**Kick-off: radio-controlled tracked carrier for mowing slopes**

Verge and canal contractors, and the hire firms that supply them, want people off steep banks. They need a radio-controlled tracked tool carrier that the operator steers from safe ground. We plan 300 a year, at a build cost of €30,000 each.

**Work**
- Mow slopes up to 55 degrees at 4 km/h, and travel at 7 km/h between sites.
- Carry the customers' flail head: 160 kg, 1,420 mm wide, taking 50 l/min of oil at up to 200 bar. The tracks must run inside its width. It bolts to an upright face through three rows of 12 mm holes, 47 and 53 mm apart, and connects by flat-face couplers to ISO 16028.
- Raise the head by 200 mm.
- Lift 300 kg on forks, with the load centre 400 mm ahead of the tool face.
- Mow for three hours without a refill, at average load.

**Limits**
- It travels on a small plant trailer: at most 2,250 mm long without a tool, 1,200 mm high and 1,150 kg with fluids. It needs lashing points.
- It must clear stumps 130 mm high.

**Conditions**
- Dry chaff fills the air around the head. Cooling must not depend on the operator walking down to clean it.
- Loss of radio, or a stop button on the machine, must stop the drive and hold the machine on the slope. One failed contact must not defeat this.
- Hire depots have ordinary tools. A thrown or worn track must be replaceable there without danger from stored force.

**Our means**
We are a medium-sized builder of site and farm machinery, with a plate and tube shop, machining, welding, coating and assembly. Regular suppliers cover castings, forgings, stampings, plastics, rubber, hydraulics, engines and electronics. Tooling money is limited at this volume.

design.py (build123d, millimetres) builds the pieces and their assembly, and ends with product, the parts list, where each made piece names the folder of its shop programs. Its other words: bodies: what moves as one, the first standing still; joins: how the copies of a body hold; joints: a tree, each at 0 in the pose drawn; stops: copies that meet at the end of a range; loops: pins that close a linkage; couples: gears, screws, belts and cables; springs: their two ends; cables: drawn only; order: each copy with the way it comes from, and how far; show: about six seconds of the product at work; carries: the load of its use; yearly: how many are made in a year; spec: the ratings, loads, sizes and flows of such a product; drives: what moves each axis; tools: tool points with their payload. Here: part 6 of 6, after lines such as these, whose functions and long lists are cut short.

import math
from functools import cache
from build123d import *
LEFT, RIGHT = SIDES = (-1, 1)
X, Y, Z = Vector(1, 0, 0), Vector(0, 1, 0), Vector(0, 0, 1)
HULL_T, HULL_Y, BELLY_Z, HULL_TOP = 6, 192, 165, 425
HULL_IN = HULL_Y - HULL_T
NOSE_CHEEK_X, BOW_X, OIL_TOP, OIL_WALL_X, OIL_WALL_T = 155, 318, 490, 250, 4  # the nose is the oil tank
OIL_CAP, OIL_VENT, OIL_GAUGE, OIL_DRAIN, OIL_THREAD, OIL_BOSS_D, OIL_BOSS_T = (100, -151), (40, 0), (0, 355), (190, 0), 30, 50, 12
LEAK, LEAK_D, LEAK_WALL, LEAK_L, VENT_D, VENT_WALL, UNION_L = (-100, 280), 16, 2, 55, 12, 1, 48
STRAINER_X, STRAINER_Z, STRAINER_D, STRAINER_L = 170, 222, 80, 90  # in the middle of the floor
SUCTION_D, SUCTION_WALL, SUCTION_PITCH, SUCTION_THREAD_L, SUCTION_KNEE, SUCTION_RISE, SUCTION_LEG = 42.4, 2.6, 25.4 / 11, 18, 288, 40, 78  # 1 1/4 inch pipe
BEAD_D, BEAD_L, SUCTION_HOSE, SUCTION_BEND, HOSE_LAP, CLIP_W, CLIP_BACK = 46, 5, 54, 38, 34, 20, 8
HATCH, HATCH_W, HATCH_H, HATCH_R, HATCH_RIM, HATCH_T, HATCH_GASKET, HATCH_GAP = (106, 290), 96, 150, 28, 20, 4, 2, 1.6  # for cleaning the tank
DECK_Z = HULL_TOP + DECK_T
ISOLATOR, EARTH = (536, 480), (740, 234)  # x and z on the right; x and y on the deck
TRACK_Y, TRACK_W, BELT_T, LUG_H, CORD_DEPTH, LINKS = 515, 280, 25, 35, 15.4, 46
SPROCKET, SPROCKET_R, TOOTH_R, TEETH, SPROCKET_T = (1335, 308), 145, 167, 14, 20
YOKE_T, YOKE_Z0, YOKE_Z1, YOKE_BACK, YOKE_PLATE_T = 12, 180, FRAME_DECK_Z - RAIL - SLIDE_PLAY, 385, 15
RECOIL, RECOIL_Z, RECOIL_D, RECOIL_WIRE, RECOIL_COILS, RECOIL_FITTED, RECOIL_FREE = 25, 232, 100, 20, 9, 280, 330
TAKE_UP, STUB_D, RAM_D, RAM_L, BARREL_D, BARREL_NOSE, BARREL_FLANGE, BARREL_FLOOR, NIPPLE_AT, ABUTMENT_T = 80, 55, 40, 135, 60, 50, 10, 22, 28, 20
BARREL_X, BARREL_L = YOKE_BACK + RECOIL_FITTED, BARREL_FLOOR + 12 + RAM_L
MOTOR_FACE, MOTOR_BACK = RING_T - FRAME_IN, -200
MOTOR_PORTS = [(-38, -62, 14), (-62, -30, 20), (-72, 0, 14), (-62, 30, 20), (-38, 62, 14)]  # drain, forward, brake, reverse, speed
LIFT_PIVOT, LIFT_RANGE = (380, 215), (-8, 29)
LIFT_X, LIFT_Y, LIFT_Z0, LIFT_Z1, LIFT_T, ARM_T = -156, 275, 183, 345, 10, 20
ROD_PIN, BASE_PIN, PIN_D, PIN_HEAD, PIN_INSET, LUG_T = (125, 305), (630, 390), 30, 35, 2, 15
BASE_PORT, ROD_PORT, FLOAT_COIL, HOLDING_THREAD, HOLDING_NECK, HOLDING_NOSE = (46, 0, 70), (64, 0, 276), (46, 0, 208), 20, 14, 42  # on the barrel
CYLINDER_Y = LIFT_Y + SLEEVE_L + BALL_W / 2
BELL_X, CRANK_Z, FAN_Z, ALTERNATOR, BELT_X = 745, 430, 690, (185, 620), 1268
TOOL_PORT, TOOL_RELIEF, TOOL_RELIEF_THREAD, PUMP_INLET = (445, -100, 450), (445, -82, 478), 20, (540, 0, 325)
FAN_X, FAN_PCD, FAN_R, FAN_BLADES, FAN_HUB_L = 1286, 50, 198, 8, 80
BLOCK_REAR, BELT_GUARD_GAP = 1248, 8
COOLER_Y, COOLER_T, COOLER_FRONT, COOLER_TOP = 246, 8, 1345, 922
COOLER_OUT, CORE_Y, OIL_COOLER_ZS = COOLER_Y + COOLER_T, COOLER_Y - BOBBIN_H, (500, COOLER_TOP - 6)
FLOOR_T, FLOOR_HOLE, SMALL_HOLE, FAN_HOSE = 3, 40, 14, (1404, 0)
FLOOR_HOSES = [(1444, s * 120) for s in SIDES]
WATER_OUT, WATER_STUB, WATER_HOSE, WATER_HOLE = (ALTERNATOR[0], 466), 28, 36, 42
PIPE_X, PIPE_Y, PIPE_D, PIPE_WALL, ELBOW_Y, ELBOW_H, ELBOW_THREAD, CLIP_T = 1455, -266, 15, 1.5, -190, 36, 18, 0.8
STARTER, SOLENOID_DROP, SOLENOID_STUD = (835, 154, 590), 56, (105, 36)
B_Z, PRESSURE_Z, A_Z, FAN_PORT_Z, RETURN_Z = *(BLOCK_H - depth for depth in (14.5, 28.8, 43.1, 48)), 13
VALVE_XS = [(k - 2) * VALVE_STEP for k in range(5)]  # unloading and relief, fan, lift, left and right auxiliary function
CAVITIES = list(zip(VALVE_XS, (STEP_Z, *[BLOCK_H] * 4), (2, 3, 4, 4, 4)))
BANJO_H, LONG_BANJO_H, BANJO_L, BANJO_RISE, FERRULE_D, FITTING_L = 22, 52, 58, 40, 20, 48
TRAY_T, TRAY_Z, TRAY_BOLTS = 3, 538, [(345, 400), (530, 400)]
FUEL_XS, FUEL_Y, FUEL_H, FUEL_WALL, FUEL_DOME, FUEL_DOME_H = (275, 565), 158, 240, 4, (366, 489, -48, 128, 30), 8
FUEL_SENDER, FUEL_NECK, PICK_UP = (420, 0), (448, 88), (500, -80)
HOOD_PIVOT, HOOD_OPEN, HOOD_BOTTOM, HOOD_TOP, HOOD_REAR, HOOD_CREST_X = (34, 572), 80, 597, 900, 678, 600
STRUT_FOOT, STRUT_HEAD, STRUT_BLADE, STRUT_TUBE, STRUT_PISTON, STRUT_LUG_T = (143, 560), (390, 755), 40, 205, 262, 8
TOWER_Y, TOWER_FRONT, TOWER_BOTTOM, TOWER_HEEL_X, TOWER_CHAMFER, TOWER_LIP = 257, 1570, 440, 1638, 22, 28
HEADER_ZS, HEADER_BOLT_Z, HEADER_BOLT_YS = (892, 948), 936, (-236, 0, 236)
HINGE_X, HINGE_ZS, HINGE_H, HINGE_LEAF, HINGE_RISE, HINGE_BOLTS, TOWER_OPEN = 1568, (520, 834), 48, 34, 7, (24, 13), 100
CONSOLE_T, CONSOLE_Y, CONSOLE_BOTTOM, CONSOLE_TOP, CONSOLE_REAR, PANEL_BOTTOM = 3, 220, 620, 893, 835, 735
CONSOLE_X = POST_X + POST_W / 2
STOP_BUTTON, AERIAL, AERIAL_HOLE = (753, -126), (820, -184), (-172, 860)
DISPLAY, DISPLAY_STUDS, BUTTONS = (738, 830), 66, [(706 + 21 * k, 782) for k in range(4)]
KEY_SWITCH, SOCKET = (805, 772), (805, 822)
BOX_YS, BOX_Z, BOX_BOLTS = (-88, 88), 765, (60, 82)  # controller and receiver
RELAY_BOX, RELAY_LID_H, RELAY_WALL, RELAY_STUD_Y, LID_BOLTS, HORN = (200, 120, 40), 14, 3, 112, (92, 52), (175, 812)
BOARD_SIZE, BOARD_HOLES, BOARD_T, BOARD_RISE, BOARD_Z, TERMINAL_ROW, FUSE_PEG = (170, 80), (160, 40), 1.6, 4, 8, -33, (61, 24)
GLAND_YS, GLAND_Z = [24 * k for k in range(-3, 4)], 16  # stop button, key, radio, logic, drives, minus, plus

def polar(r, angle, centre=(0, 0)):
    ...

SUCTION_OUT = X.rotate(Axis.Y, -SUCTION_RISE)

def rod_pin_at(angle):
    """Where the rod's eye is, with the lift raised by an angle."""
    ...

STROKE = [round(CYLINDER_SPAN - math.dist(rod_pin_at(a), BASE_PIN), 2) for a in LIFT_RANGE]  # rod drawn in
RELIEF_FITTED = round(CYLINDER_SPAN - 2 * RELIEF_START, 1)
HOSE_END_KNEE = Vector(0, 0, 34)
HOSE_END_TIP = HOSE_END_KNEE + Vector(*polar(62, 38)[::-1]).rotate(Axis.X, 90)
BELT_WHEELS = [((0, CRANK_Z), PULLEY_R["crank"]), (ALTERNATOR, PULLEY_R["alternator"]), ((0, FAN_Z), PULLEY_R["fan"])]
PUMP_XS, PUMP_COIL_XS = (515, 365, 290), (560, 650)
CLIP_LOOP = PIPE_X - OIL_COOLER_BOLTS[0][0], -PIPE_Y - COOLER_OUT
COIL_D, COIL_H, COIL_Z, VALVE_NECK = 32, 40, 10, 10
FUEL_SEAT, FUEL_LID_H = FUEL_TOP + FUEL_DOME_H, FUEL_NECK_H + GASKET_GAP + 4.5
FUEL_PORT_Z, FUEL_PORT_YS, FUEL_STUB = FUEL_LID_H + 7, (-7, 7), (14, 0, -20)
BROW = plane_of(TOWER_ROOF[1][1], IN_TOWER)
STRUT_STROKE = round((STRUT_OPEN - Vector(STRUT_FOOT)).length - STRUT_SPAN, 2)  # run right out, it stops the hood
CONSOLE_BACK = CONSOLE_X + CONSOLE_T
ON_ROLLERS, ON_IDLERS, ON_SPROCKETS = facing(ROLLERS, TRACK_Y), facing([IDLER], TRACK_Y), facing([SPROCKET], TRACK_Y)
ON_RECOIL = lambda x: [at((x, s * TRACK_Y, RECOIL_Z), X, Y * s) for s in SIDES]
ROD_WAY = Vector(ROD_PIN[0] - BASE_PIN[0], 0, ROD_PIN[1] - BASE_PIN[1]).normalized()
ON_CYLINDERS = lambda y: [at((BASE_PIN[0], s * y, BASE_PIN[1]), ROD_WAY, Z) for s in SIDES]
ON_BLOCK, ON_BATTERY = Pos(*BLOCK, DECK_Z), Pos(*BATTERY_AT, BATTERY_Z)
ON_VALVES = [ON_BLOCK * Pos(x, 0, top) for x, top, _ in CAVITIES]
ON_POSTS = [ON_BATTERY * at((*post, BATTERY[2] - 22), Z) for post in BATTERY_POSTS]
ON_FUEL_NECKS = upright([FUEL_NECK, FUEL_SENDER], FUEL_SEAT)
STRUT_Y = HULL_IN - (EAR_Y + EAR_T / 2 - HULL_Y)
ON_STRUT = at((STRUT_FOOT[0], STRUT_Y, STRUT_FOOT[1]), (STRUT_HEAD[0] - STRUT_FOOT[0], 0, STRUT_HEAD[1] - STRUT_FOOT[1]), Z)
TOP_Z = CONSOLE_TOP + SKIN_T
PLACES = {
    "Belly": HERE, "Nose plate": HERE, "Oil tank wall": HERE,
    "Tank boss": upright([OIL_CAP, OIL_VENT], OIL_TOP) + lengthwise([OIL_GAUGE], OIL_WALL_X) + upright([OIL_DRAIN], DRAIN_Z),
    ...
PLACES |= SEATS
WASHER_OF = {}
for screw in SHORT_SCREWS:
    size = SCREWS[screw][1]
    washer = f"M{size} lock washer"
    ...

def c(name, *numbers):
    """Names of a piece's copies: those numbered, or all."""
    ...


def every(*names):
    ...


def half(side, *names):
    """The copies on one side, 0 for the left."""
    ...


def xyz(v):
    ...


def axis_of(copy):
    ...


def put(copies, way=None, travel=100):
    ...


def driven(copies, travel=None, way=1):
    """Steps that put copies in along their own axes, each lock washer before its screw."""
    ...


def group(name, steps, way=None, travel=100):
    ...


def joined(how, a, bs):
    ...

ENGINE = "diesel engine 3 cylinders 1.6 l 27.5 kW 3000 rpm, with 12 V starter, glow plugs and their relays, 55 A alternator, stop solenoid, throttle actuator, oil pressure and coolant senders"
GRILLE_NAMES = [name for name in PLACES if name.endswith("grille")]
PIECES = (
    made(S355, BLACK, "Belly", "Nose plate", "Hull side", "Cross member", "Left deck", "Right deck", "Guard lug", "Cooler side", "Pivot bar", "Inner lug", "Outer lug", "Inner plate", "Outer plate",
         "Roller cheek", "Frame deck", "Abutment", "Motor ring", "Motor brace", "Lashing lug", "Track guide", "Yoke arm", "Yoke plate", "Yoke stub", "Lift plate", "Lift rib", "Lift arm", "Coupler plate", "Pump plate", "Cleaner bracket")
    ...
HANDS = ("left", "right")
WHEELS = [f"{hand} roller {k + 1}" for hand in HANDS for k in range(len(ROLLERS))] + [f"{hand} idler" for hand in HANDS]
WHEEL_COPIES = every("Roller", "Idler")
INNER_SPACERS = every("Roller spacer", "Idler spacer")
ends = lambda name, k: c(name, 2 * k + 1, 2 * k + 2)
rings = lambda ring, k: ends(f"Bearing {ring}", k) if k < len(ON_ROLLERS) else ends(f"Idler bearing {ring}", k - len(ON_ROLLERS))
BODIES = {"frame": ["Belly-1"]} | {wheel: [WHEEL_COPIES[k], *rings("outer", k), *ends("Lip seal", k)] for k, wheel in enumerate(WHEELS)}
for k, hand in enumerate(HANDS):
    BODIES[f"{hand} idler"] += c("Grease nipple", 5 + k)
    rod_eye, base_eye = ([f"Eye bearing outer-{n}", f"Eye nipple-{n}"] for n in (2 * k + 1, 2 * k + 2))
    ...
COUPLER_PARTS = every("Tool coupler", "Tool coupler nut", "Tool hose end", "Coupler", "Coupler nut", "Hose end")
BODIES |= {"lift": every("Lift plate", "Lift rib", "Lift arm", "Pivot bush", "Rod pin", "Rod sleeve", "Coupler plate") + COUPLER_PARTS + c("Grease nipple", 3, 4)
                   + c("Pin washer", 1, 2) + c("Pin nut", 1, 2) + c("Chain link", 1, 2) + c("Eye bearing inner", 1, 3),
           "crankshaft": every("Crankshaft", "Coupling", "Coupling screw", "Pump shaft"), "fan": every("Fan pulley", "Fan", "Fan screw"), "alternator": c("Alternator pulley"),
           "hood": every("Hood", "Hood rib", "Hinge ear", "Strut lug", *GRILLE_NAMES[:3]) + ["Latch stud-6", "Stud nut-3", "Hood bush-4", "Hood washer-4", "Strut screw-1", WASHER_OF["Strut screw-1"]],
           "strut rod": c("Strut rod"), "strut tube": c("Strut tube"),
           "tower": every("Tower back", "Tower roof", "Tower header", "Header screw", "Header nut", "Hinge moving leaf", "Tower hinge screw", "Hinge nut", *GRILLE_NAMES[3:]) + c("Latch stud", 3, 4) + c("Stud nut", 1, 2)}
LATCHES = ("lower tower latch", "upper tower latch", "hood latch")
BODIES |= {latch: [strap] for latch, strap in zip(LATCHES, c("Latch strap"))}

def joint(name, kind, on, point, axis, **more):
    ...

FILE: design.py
def barrel_swing(angle):
    (x, z), slope = rod_pin_at(angle), lambda x, z: math.degrees(math.atan2(z - BASE_PIN[1], BASE_PIN[0] - x))
    return round(slope(x, z) - slope(*ROD_PIN), 1)


JOINTS = [joint("lift", "hinge", "frame", (LIFT_PIVOT[0], 0, LIFT_PIVOT[1]), Y, range=list(LIFT_RANGE))]
for k, (hand, s) in enumerate(zip(HANDS, SIDES)):
    JOINTS += [joint(f"{hand} sprocket", "hinge", "frame", ON_SPROCKETS[k].position, -Y),
               joint(f"{hand} adjuster", "slide", "frame", ON_RECOIL(BARREL_X)[k].position, X, range=[0, TAKE_UP], holds_by="load"),  # grease, shut in by its valve
               joint(f"{hand} yoke", "slide", f"{hand} adjuster", ON_IDLERS[k].position, X, range=[0, RECOIL]),  # it runs between the frame's rails, and spring and tie screw hold it to the adjuster
               joint(f"{hand} idler", "hinge", f"{hand} yoke", ON_IDLERS[k].position, -Y),
               joint(f"{hand} barrel", "hinge", "frame", ON_CYLINDERS(CYLINDER_Y)[k].position, Y, range=[barrel_swing(LIFT_RANGE[0]) - 0.5, barrel_swing(LIFT_RANGE[1]) + 0.5]),
               joint(f"{hand} rod", "slide", f"{hand} barrel", ON_CYLINDERS(CYLINDER_Y)[k].position, -ROD_WAY, range=STROKE)]
JOINTS += [joint(wheel, "hinge", "frame", place.position, -Y) for wheel, place in zip(WHEELS, ON_ROLLERS)]
JOINTS += [joint(name, "hinge", "frame", (BELT_X, *centre), X) for name, (centre, _) in zip(("crankshaft", "alternator", "fan"), BELT_WHEELS)]
JOINTS += [joint(latch, "slide", "frame", place.position, Y, range=[0, 30], loose=True) for latch, place in zip(LATCHES, PLACES["Latch strap"])]
JOINTS += [joint("hood", "hinge", "frame", (HOOD_PIVOT[0], 0, HOOD_PIVOT[1]), -Y, range=[0, HOOD_OPEN], holds_by=every("Strut tube", "Strut rod")),
           joint("strut rod", "hinge", "frame", ON_STRUT.position, -Y, range=[0, HOOD_OPEN]),
           joint("strut tube", "slide", "strut rod", ON_STRUT.position, ON_STRUT.z_axis.direction, range=[-4, STRUT_STROKE]),
           joint("tower", "hinge", "frame", (HINGE_X, -TOWER_Y - HINGE_RISE, HINGE_ZS[0]), -Z, range=[0, TOWER_OPEN], holds_by="hand")]

JOINS = (joined("weld", "Belly-1", every("Hull side", "Nose plate", "Oil tank wall", "Baffle") + c("Tank boss", 4))  # MIG fillets throughout; the tank's seams are tested for leaks
         + joined("weld", "Oil tank wall-1", every("Suction pipe", "Vent pipe", "Leak pipe", "Filter flange", "Hatch ring", "Battery ledge") + c("Tank boss", 1, 2, 3)) + joined("weld", "Battery tray-1", c("Battery ledge"))
         + joined("weld", "Suction pipe-1", c("Suction bead")) + joined("clamp", "Suction hose-1", c("Suction clip"))
         + joined("weld", "Nose plate-1", every("Hull side", "Oil tank wall")) + joined("weld", "Lift plate-1", every("Lift rib", "Lift arm", "Coupler plate"))
         + joined("weld", "Left deck-1", half(0, "Hull side", "Console post", "Guard post", "Cooler side") + c("Guard lug", 1, 2))
         + joined("weld", "Right deck-1", half(1, "Hull side", "Console post", "Guard post", "Cooler side") + c("Guard lug", 3, 4, 5))
         + joined("weld", "Cross member-1", every("Inner lug", "Outer lug")) + joined("weld", "Cross member-2", c("Motor brace")) + joined("weld", "Cooler tie-1", c("Cooler side"))
         + joined("weld", "Fan guard-1", every("Fan shroud", "Fan screen")) + joined("weld", "Belt guard-1", c("Belt guard face")) + joined("weld", "Cleaner bracket-1", every("Cap lug", "Cleaner stay"))
         + joined("weld", "Lift rib-1", c("Lift arm")) + [[f"{name} pipe-1", f"{name} union-1", "crimp"] for name in ("Return", "Leak")]
         + joined("weld", "Hood-1", every("Hinge ear", "Strut lug", "Hood rib")) + joined("weld", "Tower back-1", c("Tower roof"))
         + joined("glue", "Hood-1", every(*GRILLE_NAMES[:3]))  # polyurethane panel adhesive
         + joined("glue", "Tower roof-1", every(*GRILLE_NAMES[3:5])) + joined("glue", "Tower back-1", every(*GRILLE_NAMES[5:]))
         + [[a, b, "glue"] for a, b in zip(every("Hinge stile", "Latch stile", "Tank strap", "Battery strap"), every("Door seal", "Strap pad"))]
         + [pad for k, holder in enumerate(every("Tank strap", "Tank tray")) for pad in joined("glue", holder, c("Tank pad", 2 * k + 1, 2 * k + 2))]
         + joined("glue", "Oil cooler-1", c("Oil cooler seal")) + joined("glue", "Radiator-1", every("Radiator seal", "Radiator strip"))
         + joined("weld", "Fuel tank-1", c("Fuel neck")) + [["Fuel pick-up-1", "Fuel tank-1", "rests"]]  # the necks are spin-welded
         + joined("press", "Tank tray-1", c("Clinch nut", 1, 2, 3, 4)) + joined("press", "Battery tray-1", c("Clinch nut", 5, 6))
         + joined("press", "Console-1", every("Box stud", "Small clinch nut") + c("Clinch nut")[6:])
         + joined("snap", "Fan shroud-1", c("Shroud grommet")) + joined("snap", "Console-1", c("Small grommet", 1))
         + joined("weld", "Cooler floor-1", every("Left deck", "Right deck")) + joined("snap", "Cooler floor-1", c("Floor grommet") + c("Small grommet", 2))
         + joined("clamp", "Intake hose-1", c("Hose clip")) + joined("clamp", "Return pipe-1", c("Pipe clip")) + joined("clamp", "Battery-1", every("Minus terminal", "Fused terminal")))
for k in (0, 1):
    side, inner, outer, arm, yoke = (half(k, name)[0] for name in ("Hull side", "Inner plate", "Outer plate", "Lift arm", "Yoke plate"))
    rails = half(k, "Yoke rail")
    JOINS += (joined("weld", side, every("Cross member", "Oil tank wall", "Pivot bar")) + joined("snap", side, half(k, "Hose grommet"))
              + joined("weld", inner, c("Cross member") + half(k, "Frame deck", "Abutment", "Motor ring", "Motor guard") + rails[:2])
              + joined("weld", outer, half(k, "Frame deck", "Abutment", "Lashing lug", "Roller cheek") + rails[2:]) + joined("weld", *half(k, "Motor guard"), half(k, "Motor brace"))
              + joined("weld", yoke, half(k, "Yoke arm", "Yoke stub")) + joined("press", arm, half(k, "Pivot bush")) + joined("press", *half(k, "Guard post"), half(k, "Post cap"))
              + [[eye, ring, "press"] for eye, ring in zip(half(k, "Cylinder rod", "Cylinder barrel"), half(k, "Eye bearing outer"))]
              + [[f"Rod pin-{k + 1}", f"Chain link-{k + 1}", "linked"], [f"Base pin-{k + 1}", f"Chain link-{k + 3}", "linked"]])
for k, wheel in enumerate(WHEEL_COPIES):
    JOINS += joined("press", wheel, rings("outer", k) + ends("Lip seal", k))


def wheel_steps(k):
    """A roller or idler with its bearings, seals and spacers."""
    steps, idler = [put([WHEEL_COPIES[k]]), put([INNER_SPACERS[k]], Y, 150)], k - len(ON_ROLLERS)
    for n, (inner, outer, seal) in enumerate(zip(rings("inner", k), rings("outer", k), ends("Lip seal", k))):
        steps += [put([inner, outer], axis_of(seal), 30), *driven([seal])]
        if idler < 0:
            steps += driven([ends("Seal spacer", k)[n]])
        else:
            sleeve, ring = ends("Idler sleeve", idler)[n], ends("Sleeve seal", idler)[n]
            steps += group(sleeve.lower(), [put([sleeve]), *driven([ring], 15)], axis_of(seal), 30)
    return steps + (driven(c("Grease nipple", 5 + idler), 130) if idler >= 0 else [])


ORDER = [put(c("Belly")), put(c("Tank boss", 4) + c("Baffle"), Z, 30), put(c("Nose plate"), -X, 30)]
ORDER += group("tank wall", [put(c("Oil tank wall")), put(c("Suction pipe"), X, 90), put(c("Suction bead"), SUCTION_OUT, 10), put(c("Vent pipe"), -Z, 20), put(every("Leak pipe", "Hatch ring") + c("Tank boss", 3), X, 30), put(c("Tank boss", 1, 2) + c("Filter flange"), Z, 15)], Z + X, 30)
ORDER += group("battery tray", [put(c("Battery tray")), put(c("Battery ledge"), -Z, 30), *driven(c("Clinch nut", 5, 6), 10)], Z, 30)
ORDER += [put(half(k, "Hull side"), Y * s, 30) for k, s in enumerate(SIDES)] + [put(c("Cross member"), Y, 700), put(c("Pivot bar"), Y, 480), put(every("Inner lug", "Outer lug", "Motor brace"), Z, 90)]
ORDER += [put(every("Left deck", "Right deck"), Z, 30), put(every("Cooler floor", "Console post", "Guard post", "Guard lug", "Cooler side"), Z, 30), put(c("Cooler tie"), Z, 30)]
for k, (hand, s) in enumerate(zip(HANDS, SIDES)):
    out, rails = Y * s, half(k, "Yoke rail")
    ORDER += group(f"{hand} inner plate", [put(half(k, "Inner plate")), put(rails[:2] + half(k, "Motor ring", "Abutment"), out, 30), put(half(k, "Frame deck"), out, 30), put(half(k, "Motor guard"), -out, 30)], out, 150)
    ORDER += group(f"{hand} outer plate", [put(half(k, "Outer plate")), put(rails[2:], -out, 30), put(half(k, "Lashing lug"), out, 30), put(half(k, "Roller cheek"), Z, 30)], out, 50)
ORDER += [put(every("Post cap", "Floor grommet") + c("Small grommet", 2), Z, 30)] + [put(half(k, "Hose grommet"), Y * s, 20) for k, s in enumerate(SIDES)]
for k, (hand, s) in enumerate(zip(HANDS, SIDES)):
    out = Y * s
    ORDER += group(f"{hand} ram", [put(half(k, "Tension ram")), put(half(k, "Ram seal"), -X, 20)], -X, 820) + driven(half(k, "Ram screw"))
    ORDER += group(f"{hand} yoke", [put(half(k, "Yoke plate")), put(half(k, "Yoke stub"), X, 20), put(half(k, "Yoke arm"), -X, 240),  # a press holds the spring while the tie screw goes in
                                    put(half(k, "Recoil spring"), X, 220), put(half(k, "Tension barrel"), X, 60), put(half(k, "Tie screw"), -X, 400),
                                    *group(f"{hand} idler", wheel_steps(10 + k), -X, 200), put(half(k, "Idler axle"), out, 180)], -X, 740) + [put(c("Grease nipple", k + 1), out, 90)]
    ORDER += [put(half(k, "Wheel motor", "Motor shaft"), out, 330), *driven(half(k, "Motor screw"))]
    ORDER += group(f"{hand} hub", [put(half(k, "Sprocket hub")), put(half(k, "Sprocket"), -out, 30), *driven(half(k, "Sprocket screw"))], out, 150)
    for n in range(5 * k, 5 * k + 5):
        ORDER += group(WHEELS[n], wheel_steps(n), Z if n % 5 == 4 else -Z, 140)
    ORDER += [put(half(k, "Roller axle"), out, 230), put(half(k, "Track guide"), -Z, 90)]
ORDER += driven(every("Axle washer", "Axle nut", "Guide screw", "Wheel bolt", "Access cover", "Access screw"), 40)
ORDER += group("lift", [put(c("Lift plate")), put(c("Lift rib"), -Z, 30), put(c("Lift arm"), X, 130), *[put(half(k, "Coupler plate"), Y * s, 30) for k, s in enumerate(SIDES)],
                        *driven(c("Pivot bush"), 30, -1), *driven(c("Grease nipple", 3, 4), 15)], -X, 500)
ORDER += driven(c("Pivot pin"), 60) + driven(c("Pivot screw"))
for k, (hand, s) in enumerate(zip(HANDS, SIDES)):
    cylinder, into_place = group(f"{hand} cylinder", [put(half(k, "Cylinder barrel", "Cylinder rod")), put(half(k, "Eye bearing inner", "Eye bearing outer"), Y * s, 25),
                                                      *driven(half(k, "Eye nipple") + c("Banjo", 8 + k), 15), *driven(half(k, "Counterbalance valve"), 45)])
    ORDER += [cylinder, into_place | {"path": [[-72, 0, 0], [0, 0, 300]]}, put(half(k, "Rod sleeve"), Z, 70), put(half(k, "Rod pin", "Base pin"), Y * s, 110)]
    ORDER += [put(c("Chain link", k + 1, k + 3)) | {"in_place": "opened"}] + [put(half(k, "Relief spring"), Y * s, 50)]
ORDER += [put(c("Strainer")) | {"path": [[-SUCTION_THREAD_L, 0, 0], [0, HATCH[0], HATCH[1] - STRAINER_Z], [230, 0, 0]]}]  # once the coated hull's tank is flushed and wiped out
ORDER += driven(every("Hatch gasket", "Hatch cover", "Hatch screw", "Leak union"), 20)
ORDER += driven(c("Pin washer"), 32) + driven(c("Pin nut"), 25.5) + driven(COUPLER_PARTS, 50) + driven(c("Drain plug")) + driven(every("Oil cap", "Level switch"), 180)
ORDER += [put(c("Oil breather")) | {"path": [[0, 0, 26], [9, 0, 0], [0, 0, 100]]}, put(every("Oil filter", "Oil filter head"), Z, 310), *driven(every("Filter screw", "Return hose end"))]
ORDER += [put(c("Engine mount"), Z, 30), *driven(c("Mount screw"))]
ORDER += group("suction", [put(c("Suction hose")), *driven(c("Suction clip"), HOSE_LAP + 5, -1)], SUCTION_OUT, HOSE_LAP + 2)  # the pumps are lowered into its upright end
ORDER += group("power pack", [put([copy for name, piece in PIECES.items() if piece.get("bought") == ENGINE for copy in c(name)]), *driven(c("Alternator pivot screw")),
                              put(c("Fan belt")) | {"in_place": "wound"}, *driven(every("Adjuster washer", "Adjuster screw")),  # laid on with the alternator swung in, levered tight, and clamped
                              put(c("Coupling"), -X, 60), *driven(c("Coupling screw")), put(c("Pump plate"), -X, 30), *driven(c("Bell screw")),
                              put(every("Travel pump", "Tool pump", "Gear pump", "Pump shaft"), -X, 80), *driven(every("Pump screw", "Tool relief valve")),
                              *group("belt guard", [put(c("Belt guard")), put(c("Belt guard face"), -X, 20)], Z, 460), *driven(c("Belt guard screw"))], Z, 750) + driven(c("Foot screw"))
ORDER += driven(every("Cable clip", "Clip screw"), 20)
ORDER += group("shroud", [put(c("Fan shroud")), put(c("Fan guard"), -X, 30), put(c("Fan screen"), -X, 30), put(c("Shroud grommet"), X, 10)], Z, 600)
ORDER += [*driven(c("Shroud screw")), put(c("Fan"), X, 300), *driven(c("Fan screw"))]
ORDER += group("oil cooler", [put(c("Oil cooler")), *driven(c("Cooler mount")[:4] + c("Oil cooler seal"))], X, 160)
ORDER += group("radiator", [put(c("Radiator")), *driven(c("Cooler mount")[4:] + c("Radiator seal"))], X, 130)
ORDER += driven(c("Cooler elbow")) + group("return pipe", [put(c("Return pipe")), *driven(c("Return union"), 20), put(c("Pipe clip")) | {"in_place": "opened"}], -Y, 30) + driven(c("Oil cooler screw"))
ORDER += [put(c("Hinge stile"), -Y, 50), put(c("Latch stile"), Y, 50), *driven(c("Radiator screw")), put(every("Door seal", "Radiator strip"), X, 20)]
ORDER += group("valves", [put(c("Valve block")), *driven(every("Gallery plug", "Spill plug", "Hose fitting") + c("Banjo")[:7] + c("Long banjo"), 15),
                          *driven(every("Unloading valve", "Fan valve", "Lift valve", "Auxiliary valve"), 60)], Z, 100)
ORDER += driven(every("Block screw", "Earth lug", "Earth screw"))
ORDER += group("tank tray", [put(c("Tank tray")), *driven(c("Clinch nut", 1, 2, 3, 4) + c("Isolator") + c("Panel nut", 3), 20), *driven(c("Tank pad", 5, 6), 20, -1)], Z, 160)
ORDER += driven(c("Tray screw")) + [put(c("Battery"), Z, 30)]
ORDER += group("fuel tank", [put(c("Fuel tank")), put(c("Fuel neck"), Z, 10), put(c("Fuel pick-up")) | {"path": [[0, 0, 20], [*(b - a for a, b in zip(PICK_UP, FUEL_SENDER)), 0], [0, 0, 270]]},
                             put(c("Fuel gasket"), Z, 10), put(c("Fuel sender"), Z, 270), put(c("Fuel cap"), Z, 30)], Z, 40)
for k, copy in enumerate(every("Tank strap", "Battery strap")):
    ORDER += group(f"strap {k + 1}", [put([copy]), put(c("Strap pad", k + 1), -Z, 20), *driven(c("Tank pad")[:4][2 * k:2 * k + 2], 20, -1)], Z, 250)
ORDER += driven(every("Strap screw", "Fused terminal", "Minus terminal"))
ORDER += group("console", [put(c("Console")), *driven(c("Small clinch nut") + c("Small grommet", 1) + c("Clinch nut")[6:], 10), put(c("Box stud"), -X, 20), put(every("Relay box", "Horn"), X, 20),
                           *driven(every("Box nut", "Gland")), put(c("Relay board"), X, 40), *driven(c("Board screw")), put(every("Relay lid", "Lid seal"), X, 20), *driven(c("Lid screw")),
                           put(every("Controller", "Receiver"), -X, 70), *driven(c("Box screw")),
                           put(every("Display", "Display glass"), -Y, 40), *driven(every("Push button", "Key switch", "Service socket"), 45),
                           *driven(c("Display nut") + c("Button nut", 1, 2, 3, 4) + c("Panel nut", 1, 2), 45), *driven(c("Buffer"))], Z, 300)
ORDER += [put(copies) | {"path": [[30, 0, 0], [0, s * 200, 0]]} for k, s in enumerate(SIDES) for copies in ([WASHER_OF[copy] for copy in half(k, "Console screw")], half(k, "Console screw"))]
ORDER += group("top cover", [put(c("Top cover")), *driven(every("Hood flap", "Flap screw", "Flap nut"), 20),
                             put(every("Stop button", "Stop mushroom"), Z, 50), *driven(c("Aerial") + c("Stop nut") + c("Button nut", 5), 45)], Z, 60) + driven(c("Top screw"))
ORDER += [put(c("Silencer"), Y, 50), *driven(c("Silencer screw")), put(c("Heat shield"), Y, 130), *driven(c("Shield screw"))]
ORDER += group("air cleaner", [put(c("Cleaner bracket")), put(c("Cap lug"), Z, 30), put(c("Cleaner stay"), -Z, 30), put(c("Air cleaner"), -Z, 60), *driven(c("Cleaner screw")), put(c("Rain cap"), Z, 50), *driven(c("Cap screw")),
                               *group("intake", [put(c("Intake hose")), *driven(c("Hose clip", 1), 20, -1), *driven(c("Hose clip", 2), 20, -1)], Y, 25)], Z, 150)
ORDER += driven(every("Bracket screw", "Lifting eye", "Stay screw")) + [put(c("Cleaner guard"), -Y, 130), *driven(c("Shell screw"))]
ORDER += [put(half(k, "Side guard"), Y * s, 30) for k, s in enumerate(SIDES)] + driven(c("Guard screw"))
grilles = lambda names: [put([copy], axis_of(copy) * (-1 if copy in ("Hood flank grille-1", "Tower side grille-1") else 1), 20) for copy in every(*names)]
ORDER += group("hood", [put(c("Hood")), put(c("Hinge ear"), X - Z * 0.3, 30), *grilles(GRILLE_NAMES[:3]), *driven(["Latch stud-6", "Stud nut-3"], 15), *driven(c("Hood bush", 1, 2), 15, -1),
                        put(c("Hood rib"), X, 20), put(c("Strut lug"), -Z, 30), *group("strut", [put(every("Strut rod", "Strut tube")), *driven(c("Hood bush", 3, 4), 15, -1)], -Y, 30), *driven(["Hood washer-4", "Strut screw-1"], 20)], Z, 350)
ORDER += driven(c("Hood washer", 1, 2) + c("Hood screw", 1, 2), 28)
ORDER += [put([copy]) | {"path": [[0, -26, 0], [80, 0, 0], [0, 500, 0]]} for copy in ("Hood washer-3", "Hood screw-3")]
ORDER += [put([copy]) | {"path": path} for copy, path in zip(c("Hood nut"), ([[0, 13, 0], [129, 0, 0], [0, -500, 0]], [[0, -25, 0], [190, 0, 0], [0, 500, 0]], [[0, 20, 0], [0, 0, -30], [0, 450, 0]]))]
ORDER += group("tower", [put(c("Tower back")), put(c("Tower roof"), Z, 30), *grilles(GRILLE_NAMES[3:]), *driven(c("Latch stud", 3, 4), 15), put(c("Stud nut", 1, 2)) | {"path": [[0, -60, 0], [-150, 0, 0]]},
                         put(every("Hinge fixed leaf", "Hinge moving leaf"), -Y, 30), *driven(c("Tower hinge screw")), put(c("Hinge nut")) | {"path": [[0, 60, 0], [-150, 0, 0]]},
                         put(c("Tower header"), -X, 20), *driven(c("Header screw")),
                         *(put([nut]) | {"path": [xyz(BROW.z_dir * -30), [0, -y / 2, -150], [-150, 0, 0]]} for nut, y in zip(c("Header nut"), HEADER_BOLT_YS))], X, 100)
ORDER += driven(c("Stile hinge screw") + c("Latch stud", 1, 2, 5), 20) + [put(c("Latch strap"), Y, 30)]
ORDER += [put([track]) | {"in_place": "wound"} for track in c("Track")]  # endless; levered over sprocket and idler with the adjuster let down

HOSE, LOOM, RED, SLEEVE = "black rubber", "black plastic", "red plastic", "#25262b fabric"


def laid(d, finish, through):
    return {"d": d, "finish": finish, "through": [[body, xyz(p), xyz(Vector(way).normalized())] for body, p, way in through]}


def cable(d, finish, *corners, bend=6, start=(), end=None):
    """Runs straight between corners, and round each in the widest bend that fits, up to so many diameters.
    It may start with spans on the lift, or end on a body that moves; its last bend then hangs free."""
    points = [Vector(p) for p in corners]
    legs = [(b - a).normalized() for a, b in zip(points, points[1:])]
    tans = [0, *(math.tan(math.radians(u.get_angle(v) / 2)) for u, v in zip(legs, legs[1:])), 0]
    room = [(b - a).length / (s + t or 1) for a, b, s, t in zip(points, points[1:], tans, tans[1:])]
    spots = [(points[0], legs[0])]
    for p, u, v, t, before, after in zip(points[1:], legs, legs[1:], tans[1:], room, room[1:]):
        r = min(before, after, bend * d)
        spots += [(p - u * r * t, u), (p + (v - u).normalized() * r * (math.hypot(1, t) - 1), u + v), (p + v * r * t, v)]
    kept = spots[:1]
    for spot in spots[1:-2] if end else spots[1:]:
        kept += [spot] * (min((spot[0] - p).length for p in (kept[-1][0], points[-1])) > 1)
    return laid(d, finish, [*start, *(("frame", *spot) for spot in kept), (end or "frame", points[-1], legs[-1])])


def hose(d, *corners, **more):
    return cable(d, HOSE, *corners, **more)


def mouth(place, reach, ahead, way=X):
    """Where a hose leaves a fitting, and the corner straight on from there."""
    return [(place * Pos(Vector(reach) + Vector(way).normalized() * more)).position for more in (0, ahead)]


def banjo(name, number, ahead):
    return mouth(PLACES[name][number - 1], (BANJO_L, 0, (LONG_BANJO_H if name == "Long banjo" else BANJO_H) - BANJO_H / 2), ahead)


def union(name, ahead):
    return mouth(PLACES[name][0], (0, 0, UNION_L), ahead, Z)[::-1]


def to_cooler(s):
    """Along the hull below the flywheel housing, and up through the cooler floor."""
    x, y = FLOOR_HOSES[s > 0]
    return [(1300, s * RETURN_LANE[0], RETURN_LANE[1]), (x, y, 350), (x, y, OIL_COOLER_ZS[0] - 20)]


# Oil. The stack draws from the floor of the tank in the nose. Each travel pump and its wheel motor are a closed circuit of 30 l/min and 300 bar;
#   charge pressure opens the brakes and shifts the speed range. The tool pump sends 55 l/min out at the lower left coupler and back at the
#   lower right; it cuts off at 210 bar, and a relief valve takes shocks at 240. The gear pump feeds the valve block with 15 l/min, unloaded to
#   the return or held to 180 bar. The lift valve meters raising and lowering; each cylinder's counterbalance valve holds the load, also if a hose
#   bursts, and lets it down only as fast as oil enters the base side: 5.4 l/min for 10 degrees a second. Each return has its own inlet on the cooler,
#   and they pass the filter together; leak oil goes straight to the tank. The suction hose is clamped behind a bead at each end, and return and
#   leak hose join their pipes by cutting rings. Hoses that end on a bought unit have crimped fittings there, and cleats hold them along the hull, 12 or more from the engine
CABLES, RETURN_LANE, WALL_Y, INNER_LANE = [], (145, 275), HULL_IN - 14, HULL_IN - 34
for k, (hand, s) in enumerate(zip(HANDS, SIDES)):
    side = lambda *points: [Vector(x, s * y, z) for x, y, z in points]
    x = PUMP_COIL_XS[k] - 10
    lanes = [((530, 72, CRANK_Z - 44), 545, WALL_Y, 266, 266), ((x, 88, CRANK_Z - 25), x + 22, WALL_Y, 281, 281), ((595, 72, CRANK_Z), 598, INNER_LANE, 296, 300),
             ((x, 88, CRANK_Z + 25), x + 62, WALL_Y, 311, 322), ((610, 72, CRANK_Z + 20), 613, INNER_LANE, 307, 334)]  # port, end of the drop, lane, heights along it and at the hull's opening
    for ((x, y, z), drop, lane, low, high), (u, v, port) in zip(lanes, MOTOR_PORTS):
        u, v = SPROCKET[0] + u, SPROCKET[1] + v
        CABLES += [hose(18 if port > 14 else 9, *side((x, y, z), (x, lane, z), (drop, lane, low), (1050, lane, low + 0.5), (min(u, 1285) - 8, lane, high), (u, 265, v), (u, TRACK_Y + MOTOR_BACK - 14, v)), bend=4)]
    sleeve_way = list(zip(("lift", "lift", "frame"), side((168, 288, 574), (250, 282, 614), (405, 238, 517)), (way.normalized() for way in side((72, -3, 68), (98, -9, 10), (48, -26, -82)))))
    CABLES += [laid(58, SLEEVE, sleeve_way)]
    for n, place in enumerate(PLACES["Hose end"][2 * k:2 * k + 2] + PLACES["Tool hose end"][k:k + 1]):
        tip, ahead = mouth(place, HOSE_END_TIP, 1, HOSE_END_TIP - HOSE_END_KNEE)
        out, up = ((15, 2), (-2, 16), (-6, -10))[n]
        within = [(body, p + Y * s * out + way.cross(Y).normalized() * up, way) for body, p, way in sleeve_way]
        _, leave, way = within.pop()
        if n == 2:
            onward = [(TOOL_PORT[0], -200, TOOL_PORT[2]), TOOL_PORT] if s == LEFT else [leave + way * 62, (470, 145, 425), (520, *RETURN_LANE), *to_cooler(s)]
        elif s == LEFT:
            onward = [leave + way * (66 - 12 * n), *banjo("Long banjo", n + 1, 165 - 15 * n)[::-1]]
        else:
            end, corner = banjo("Banjo", n + 4, 48)
            onward = [leave + way * 62, (560 + 20 * n, 250, corner.Z), (corner.X, 250, corner.Z), corner, end]
        CABLES += [hose(22 if n == 2 else 14, leave, *onward, bend=3.5 if s == RIGHT and n < 2 else 6, start=[("lift", tip, ahead - tip), *within])]
    barrel = ON_CYLINDERS(CYLINDER_Y)[k]
    if s == LEFT:  # raising fills the rod sides of both cylinders
        raising, lowering = [*banjo("Banjo", 2, 45), (585, -289, 520)], banjo("Banjo", 3, 75)
    else:
        raising, lowering = ([*mouth(place, (0, 0, FITTING_L), 40, Z), (place.position.X, -60, z), (place.position.X, y, z)] for place, y, z in zip(PLACES["Hose fitting"], (300, 316), (498, 516)))
    CABLES += [hose(11, *raising, *side((548, 262, 490)), *banjo("Banjo", 8 + k, 60)[::-1], end=f"{hand} barrel"),
               hose(11, *lowering, *mouth(barrel, BASE_PORT, 140)[::-1], end=f"{hand} barrel")]

FUEL_FEED, FUEL_RETURN = (mouth(ON_FUEL_NECKS[1], (30, y, FUEL_PORT_Z), 142) for y in FUEL_PORT_YS)
CABLES += [
    hose(14, (322, -56, CRANK_Z - 15), (322, -112, CRANK_Z - 15), (400, -118, 484), *banjo("Banjo", 6, 55)[::-1]),  # gear pump to valves
    hose(14, *banjo("Banjo", 7, 68), (950, PIPE_Y + 25, 560), *union("Return union", 120)),  # valves to cooler
    hose(26, *mouth(PLACES["Return hose end"][0], HOSE_END_TIP, 55, HOSE_END_TIP - HOSE_END_KNEE), (430, -RETURN_LANE[0], RETURN_LANE[1]), *to_cooler(LEFT)),  # cooler to filter
    hose(22, (560, -40, CRANK_Z - 68), (560, -40, LEAK[1] + 4), *union("Leak union", 60)),  # leak oil of pumps and motors
    hose(8, *banjo("Banjo", 1, 42), (566, -225, 452), (625, -174, 450), (660, -WALL_Y, 335), (900, -WALL_Y, 335), (1150, -162, 388), (1310, -130, 388), (*FAN_HOSE, 388), (*FAN_HOSE, FAN_Z), (FAN_X + FAN_HUB_L + 12, 0, FAN_Z)),  # fan reversal
    hose(WATER_HOSE, (1490, -150, COOLER_TOP + 26), (1380, -150, COOLER_TOP + 26), (1225, 30, COOLER_TOP + 20), (1225, 30, 815)),  # top coolant hose
    hose(WATER_HOSE, (1485, *WATER_OUT), (BLOCK_REAR + 8, *WATER_OUT)),  # bottom coolant hose
    hose(8, (ON_FUEL_NECKS[1] * Pos(FUEL_STUB)).position, (FUEL_SENDER[0] + FUEL_STUB[0], 0, 690), (*PICK_UP, 620), (*PICK_UP, TRAY_Z + FUEL_WALL + 16)),  # pick-up, in the tank
    hose(9, *FUEL_FEED, (592, -130, 586), (775, -160, 586), (800, -195, 702), (845, -195, 702)),  # fuel to filter
    hose(9, (877, -195, 702), (915, -198, 702), (975, -250, 630), (1030, -250, 612), (1030, -215, 610)),  # filter to injection pump
    hose(7, (939, -76, 838), (900, -92, 838), (815, -92, 830), (800, -135, 598), (604, -110, 598), *FUEL_RETURN[::-1]),  # fuel return
    hose(24, (890, -20, 878), (885, -85, 930), (852, -290, 934), (875, -275, 690), (790, -200, 625), (770, -130, 552)),  # breather
]
# Electrics. One rail: 12 V from the 60 Ah battery and the 55 A alternator; minus goes through the isolator to the earth screw, and on to the engine.
#   Battery fuse of 300 A: starter, 200 A, and from its stud the alternator and the glow plugs' relay. Its cable is clipped to the console post and runs
#   135 or more from the silencer, in a reflective glass-fibre sleeve; all leads on the engine are cross-linked, for 125 C.
#   Battery fuse of 50 A, 10 mm2: relay board, 30 A at most. Board and controller have a minus lead each to the earth screw.
#   Board F1, 5 A, through the key switch: receiver, controller logic and display. Board F2, 40 A, through the 40 A relays K1 and K2 in series: controller's
#   power stage. With one coil of every function, both float valves and the horn on, that takes 280 W: 23 A at 12 V, and 28 A at the alternator's 14.2.
#   The stop has two channels: each relay's coil lies in series with one contact of the stop button and one of the receiver, K1's in its plus lead and K2's in its minus.
#   Either relay cuts pump coils, valve coils and the fuel solenoid, so that the pumps centre, brakes and float valves close and the engine stops.
#   The controller reads both relays' rest contacts, and drives nothing until it has seen both drop out.
#   Controller outputs of 3 A: four travel pump coils, brake, speed range, tool pump, two each for the lift and the two auxiliary valves, the cylinders' float valves,
#   fan valve, unloading valve, fuel solenoid, throttle, horn, glow plugs' relay, and the start relay, which the key or the radio asks for.
#   Controller inputs: oil level switch, fuel sender, oil pressure and coolant senders, the two rest contacts, and the key's start contact, which
#   comes in the key's three-core lead and goes on through the board; by CAN, receiver, display and buttons.
PLUG_X, PLUG_Z, UNDER_CONSOLE = CONSOLE_X - 22, BOX_Z - BOX_BOLTS[1] - 18, CONSOLE_BOTTOM - 14
SOLENOID = Vector(STARTER) - Z * SOLENOID_DROP
STARTER_STUD, IN_CLIP = SOLENOID + Vector(SOLENOID_STUD), (PLACES["Cable clip"][0] * Pos(CLIP_LOOP[0], 0, CLIP_LOOP[1])).position
STARTER_WAY = [IN_CLIP + X * 55, STARTER_STUD - X * 125, STARTER_STUD - X * 10]
MINUS, PLUS = ((place * Pos(34, 0, 2)).position for place in ON_POSTS)
ISOLATOR_STUD, EARTH_LUG = Vector(ISOLATOR[0], HULL_Y + TRAY_T - 14, ISOLATOR[1]), Vector(EARTH[0] - 40, EARTH[1], DECK_Z + 7)
DISPLAY_BACK = 26 - CONSOLE_Y


def plug(y, dx=0):
    return [(PLUG_X + dx, y, z) for z in (PLUG_Z, UNDER_CONSOLE)]


def terminal(k, z=UNDER_CONSOLE):
    """From the board's terminals, down through the gland below them."""
    return [(CONSOLE_BACK + GLAND_Z, GLAND_YS[k], z) for z in (BOX_Z + BOARD_RISE + TERMINAL_ROW - 6, z)]


def lead(d, *corners, **more):
    return cable(d, LOOM, *corners, **more)


OUTPUTS, INPUTS = (lambda dx, y=BOX_YS[0] + dy: plug(y, dx) for dy in (-24, 24))
CABLES += [
    cable(12, RED, PLUS, (252, 150, 512), (560, 146, 512), IN_CLIP - X * 45, *STARTER_WAY, bend=4),
    cable(PIPE_D, "aluminium", IN_CLIP - X * 15, *STARTER_WAY, bend=4 * 12 / PIPE_D),  # its sleeve
    lead(12, MINUS, (258, -75, 590), (260, 60, 500), (470, 115, 482), ISOLATOR_STUD),
    lead(12, ISOLATOR_STUD, (588, 135, 478), (612, EARTH[1], EARTH_LUG.Z + 2), EARTH_LUG),
    lead(10, (*EARTH, DECK_Z + 9), (790, 228, 490), (845, 225, 560), (845, 198, 585)),
    cable(6, RED, STARTER_STUD + X * 10, STARTER_STUD + X * 70, (1080, 165, 588), (1125, 165, 594)),
    cable(6, RED, *terminal(6), (640, 100, 600), (600, 126, 522), (262, 134, 522), PLUS - Y * 10),
    lead(5, *terminal(5, 630), (735, 190, 610), (738, 234, 520), (*EARTH, DECK_Z + 9)),
    lead(6, *INPUTS(0, BOX_YS[0] + 34), (700, -20, 596), (752, 140, 604), (756, 226, 560), (EARTH[0] + 4, EARTH[1], DECK_Z + 9)),
    lead(6, *terminal(4), *INPUTS(0)[::-1]), lead(6, *terminal(3), *INPUTS(8)[::-1]), lead(6, *terminal(2), *plug(BOX_YS[1] - 24)[::-1]),
    lead(6, *terminal(1, 640), (KEY_SWITCH[0], -130, 660), (KEY_SWITCH[0], -130, KEY_SWITCH[1]), (KEY_SWITCH[0], 40 - CONSOLE_Y, KEY_SWITCH[1])),
    lead(6, *terminal(0, 640), (*STOP_BUTTON, 640), (*STOP_BUTTON, TOP_Z - 42)),
    lead(6, *plug(BOX_YS[1] + 24, -8), *INPUTS(-8)[::-1]),
    lead(6, *OUTPUTS(0), (722, -150, UNDER_CONSOLE), (DISPLAY[0], -160, DISPLAY[1]), (DISPLAY[0], DISPLAY_BACK, DISPLAY[1])),
    lead(4, (DISPLAY[0] + 20, DISPLAY_BACK, DISPLAY[1]), (DISPLAY[0] + 20, -174, DISPLAY[1]), (SOCKET[0], -174, SOCKET[1]), (SOCKET[0], 28 - CONSOLE_Y, SOCKET[1])),
    *[lead(3, *[(DISPLAY[0] - 15 + 10 * n, y, DISPLAY[1] - 10) for y in (DISPLAY_BACK, -180)], (x, -180, z), (x, 20 - CONSOLE_Y, z)) for n, (x, z) in enumerate(BUTTONS)],
    lead(4, *[(CONSOLE_X - 30, BOX_YS[1], z) for z in (849, 866)], (CONSOLE_X - 30, *AERIAL_HOLE), (AERIAL[0], *AERIAL_HOLE), (*AERIAL, TOP_Z - 16)),
    *[lead(5, *OUTPUTS(-8), (x + 30 * (x < 600), s * 118, 560 - 45 * (x < 600)), (x, s * 118, CRANK_Z + 81), (x, s * 85, CRANK_Z + 81)) for x in PUMP_COIL_XS for s in SIDES],
    lead(5, *OUTPUTS(-8), (600, 40, 560), (590, 105, 524), (435, 105, 510), (435, 70, CRANK_Z + 76)),
    lead(5, *OUTPUTS(-8), (604, -45, 560), (604, -45, CRANK_Z + 62)),
    *[lead(5, *OUTPUTS(8), *([(700, -150, UNDER_CONSOLE), coil + Y * 28] if ways == 4 else [(630, -170, 580), (632, -216, coil.Z + 12)]), coil)
      for place, (_, _, ways) in zip(ON_VALVES, CAVITIES) for coil in [(place * Pos(*polar(COIL_D / 2, 90 + 60 * (ways == 3)), COIL_Z + COIL_H * (1.7 if ways == 4 else 0.6))).position]],
    *[lead(4, *OUTPUTS(-8), (614, s * 165, 548), (575, s * 225, 548), (530, s * 250, 425), *mouth(barrel, FLOAT_COIL, 50, -Z)[::-1], end=f"{hand} barrel")
      for hand, s, barrel in zip(HANDS, SIDES, ON_CYLINDERS(CYLINDER_Y))],
    lead(4, *OUTPUTS(8), (715, -100, UNDER_CONSOLE), (722, 120, 650), (711, HORN[0], 720), (711, HORN[0], HORN[1] - 36)),
    lead(4, *OUTPUTS(8), (720, -100, UNDER_CONSOLE), (722, 60, 622), (770, 140, 580), SOLENOID - X * 25, SOLENOID + X * 20),
    lead(4, *INPUTS(-8), (600, -112, 526), (400, -100, 520), (362, -84, 420), (350, -50, OIL_GAUGE[1]), (330, *OIL_GAUGE), (OIL_WALL_X + OIL_BOSS_T + 20, *OIL_GAUGE)),
    lead(4, *INPUTS(-8), (584, 24, UNDER_CONSOLE), (584, 24, 836), (470, 24, 836), (FUEL_SENDER[0] + 14, 11, FUEL_SEAT + FUEL_LID_H + 11)),
    lead(9, *OUTPUTS(0), (720, -112, UNDER_CONSOLE), (780, -100, 635), (895, -130, 635), (935, -150, 630), bend=3.3),
]

product = {
    "name": "Radio-controlled tracked slope mower carrier", "yearly": 300,
    "pieces": PIECES, "bodies": BODIES, "joins": JOINS, "joints": JOINTS, "order": ORDER,
    "stops": [stop for k, hand in enumerate(HANDS) for stop in ({"joint": f"{hand} yoke", "at": 0, "between": half(k, "Yoke stub", "Tie screw")},
                                                                {"joint": f"{hand} yoke", "at": RECOIL, "between": half(k, "Yoke stub", "Tension barrel")},
                                                                {"joint": f"{hand} adjuster", "at": 0, "between": half(k, "Idler", "Track")},
                                                                {"joint": f"{hand} adjuster", "at": TAKE_UP, "between": half(k, "Tension barrel", "Abutment")})]
             + [{"joint": "hood", "at": 0, "between": ["Hood-1", "Buffer-1"]}, {"joint": "hood", "at": HOOD_OPEN, "between": ["Strut tube-1", "Strut rod-1"]},
                {"joint": "tower", "at": 0, "between": ["Tower back-1", "Door seal-1"]}, {"joint": "tower", "at": TOWER_OPEN, "between": ["Hinge moving leaf-1", "Hinge fixed leaf-1"]}],
    "loops": [{"between": [f"{hand} rod", "lift"], "at": [ROD_PIN[0], s * CYLINDER_Y, ROD_PIN[1]], "axis": xyz(Y)} for hand, s in zip(HANDS, SIDES)]
             + [{"between": ["strut tube", "hood"], "at": [STRUT_HEAD[0], STRUT_Y, STRUT_HEAD[1]], "axis": xyz(Y)}],
    "couples": [{"follows": wheel, "drive": f"{wheel.split()[0]} sprocket", "between": [copy, f"Sprocket-{n}"], "belt": f"Track-{n}"}
                for wheel, copy in zip(WHEELS, WHEEL_COPIES) for n in [HANDS.index(wheel.split()[0]) + 1]]
               + [{"follows": name, "drive": "crankshaft", "between": [f"{name.title()} pulley-1", "Crankshaft-1"], "belt": "Fan belt-1"} for name in ("fan", "alternator")],
    "springs": [spring for k, (hand, s) in enumerate(zip(HANDS, SIDES)) for spring in (
        {"copy": f"Recoil spring-{k + 1}", "from": [f"{hand} yoke", [YOKE_BACK, s * TRACK_Y, RECOIL_Z]], "to": [f"{hand} adjuster", [BARREL_X, s * TRACK_Y, RECOIL_Z]]},
        {"copy": f"Relief spring-{k + 1}", "from": ["frame", xyz(PLACES["Relief spring"][k].position)], "to": ["lift", xyz(PLACES["Relief spring"][k].position + ROD_WAY * RELIEF_FITTED)]})],
    # Wheel motors: torques at 200 and 300 bar in the 4 km/h range, where a 55 degree slope asks 770 N m; speed in the 7 km/h range, at 0.57 of the torque
    "drives": [{"joint": f"{hand} sprocket", "by": half(k, "Wheel motor", "Motor shaft"), "rated": 1200, "peak": 1800, "speed": 696, "brake": True} for k, hand in enumerate(HANDS)]
              + [{"joint": "lift", "by": half(0, "Cylinder barrel", "Cylinder rod"), "rated": 4500, "peak": 4500, "speed": 10, "brake": True}]
              + [{"joint": "crankshaft", "by": ["Engine-1", "Crankshaft-1"], "rated": 88, "peak": 100, "speed": 18000}],
    "carries": [{"on": ["Lift plate-1"], "newtons": 3000}],
    # The 300 kg lie on forks, 400 ahead of the plate, and ask 3400 N m with them
    "tools": [{"on": "Lift plate-1", "at": [LIFT_X - 400, 0, (LIFT_Z0 + LIFT_Z1) / 2], "payload_kg": 300}],
    "cables": CABLES,
    "show": [{"move": {"lift": 12, "crankshaft": 720}, "seconds": 1},
             {"move": {"left sprocket": 360, "right sprocket": 360, "crankshaft": 2160}, "seconds": 2, "steady": True},
             {"move": {"lift": LIFT_RANGE[1], "left sprocket": 540, "right sprocket": 180, "crankshaft": 3240}, "seconds": 1.5},
             {"move": {"lift": LIFT_RANGE[0], "left sprocket": 720, "right sprocket": 360, "crankshaft": 4320}, "seconds": 1.5}],
    "spec": {"size": [None, 2 * TRACK_Y + TRACK_W, 1070], "grams": 1040000, "volts": 12,
             "flows": [{"of": "hydraulic oil", "bar": bar, "bore": 7, "in": xyz((ON_BLOCK * Pos(x0, 0, z)).position), "out": xyz((ON_BLOCK * Pos(x1, 0, z)).position)}
                       for bar, x0, x1, z in ((180, VALVE_XS[0] - 14, VALVE_XS[-1] + 14, PRESSURE_Z), (5, VALVE_XS[0], VALVE_XS[-1] + 14, RETURN_Z))]},
}
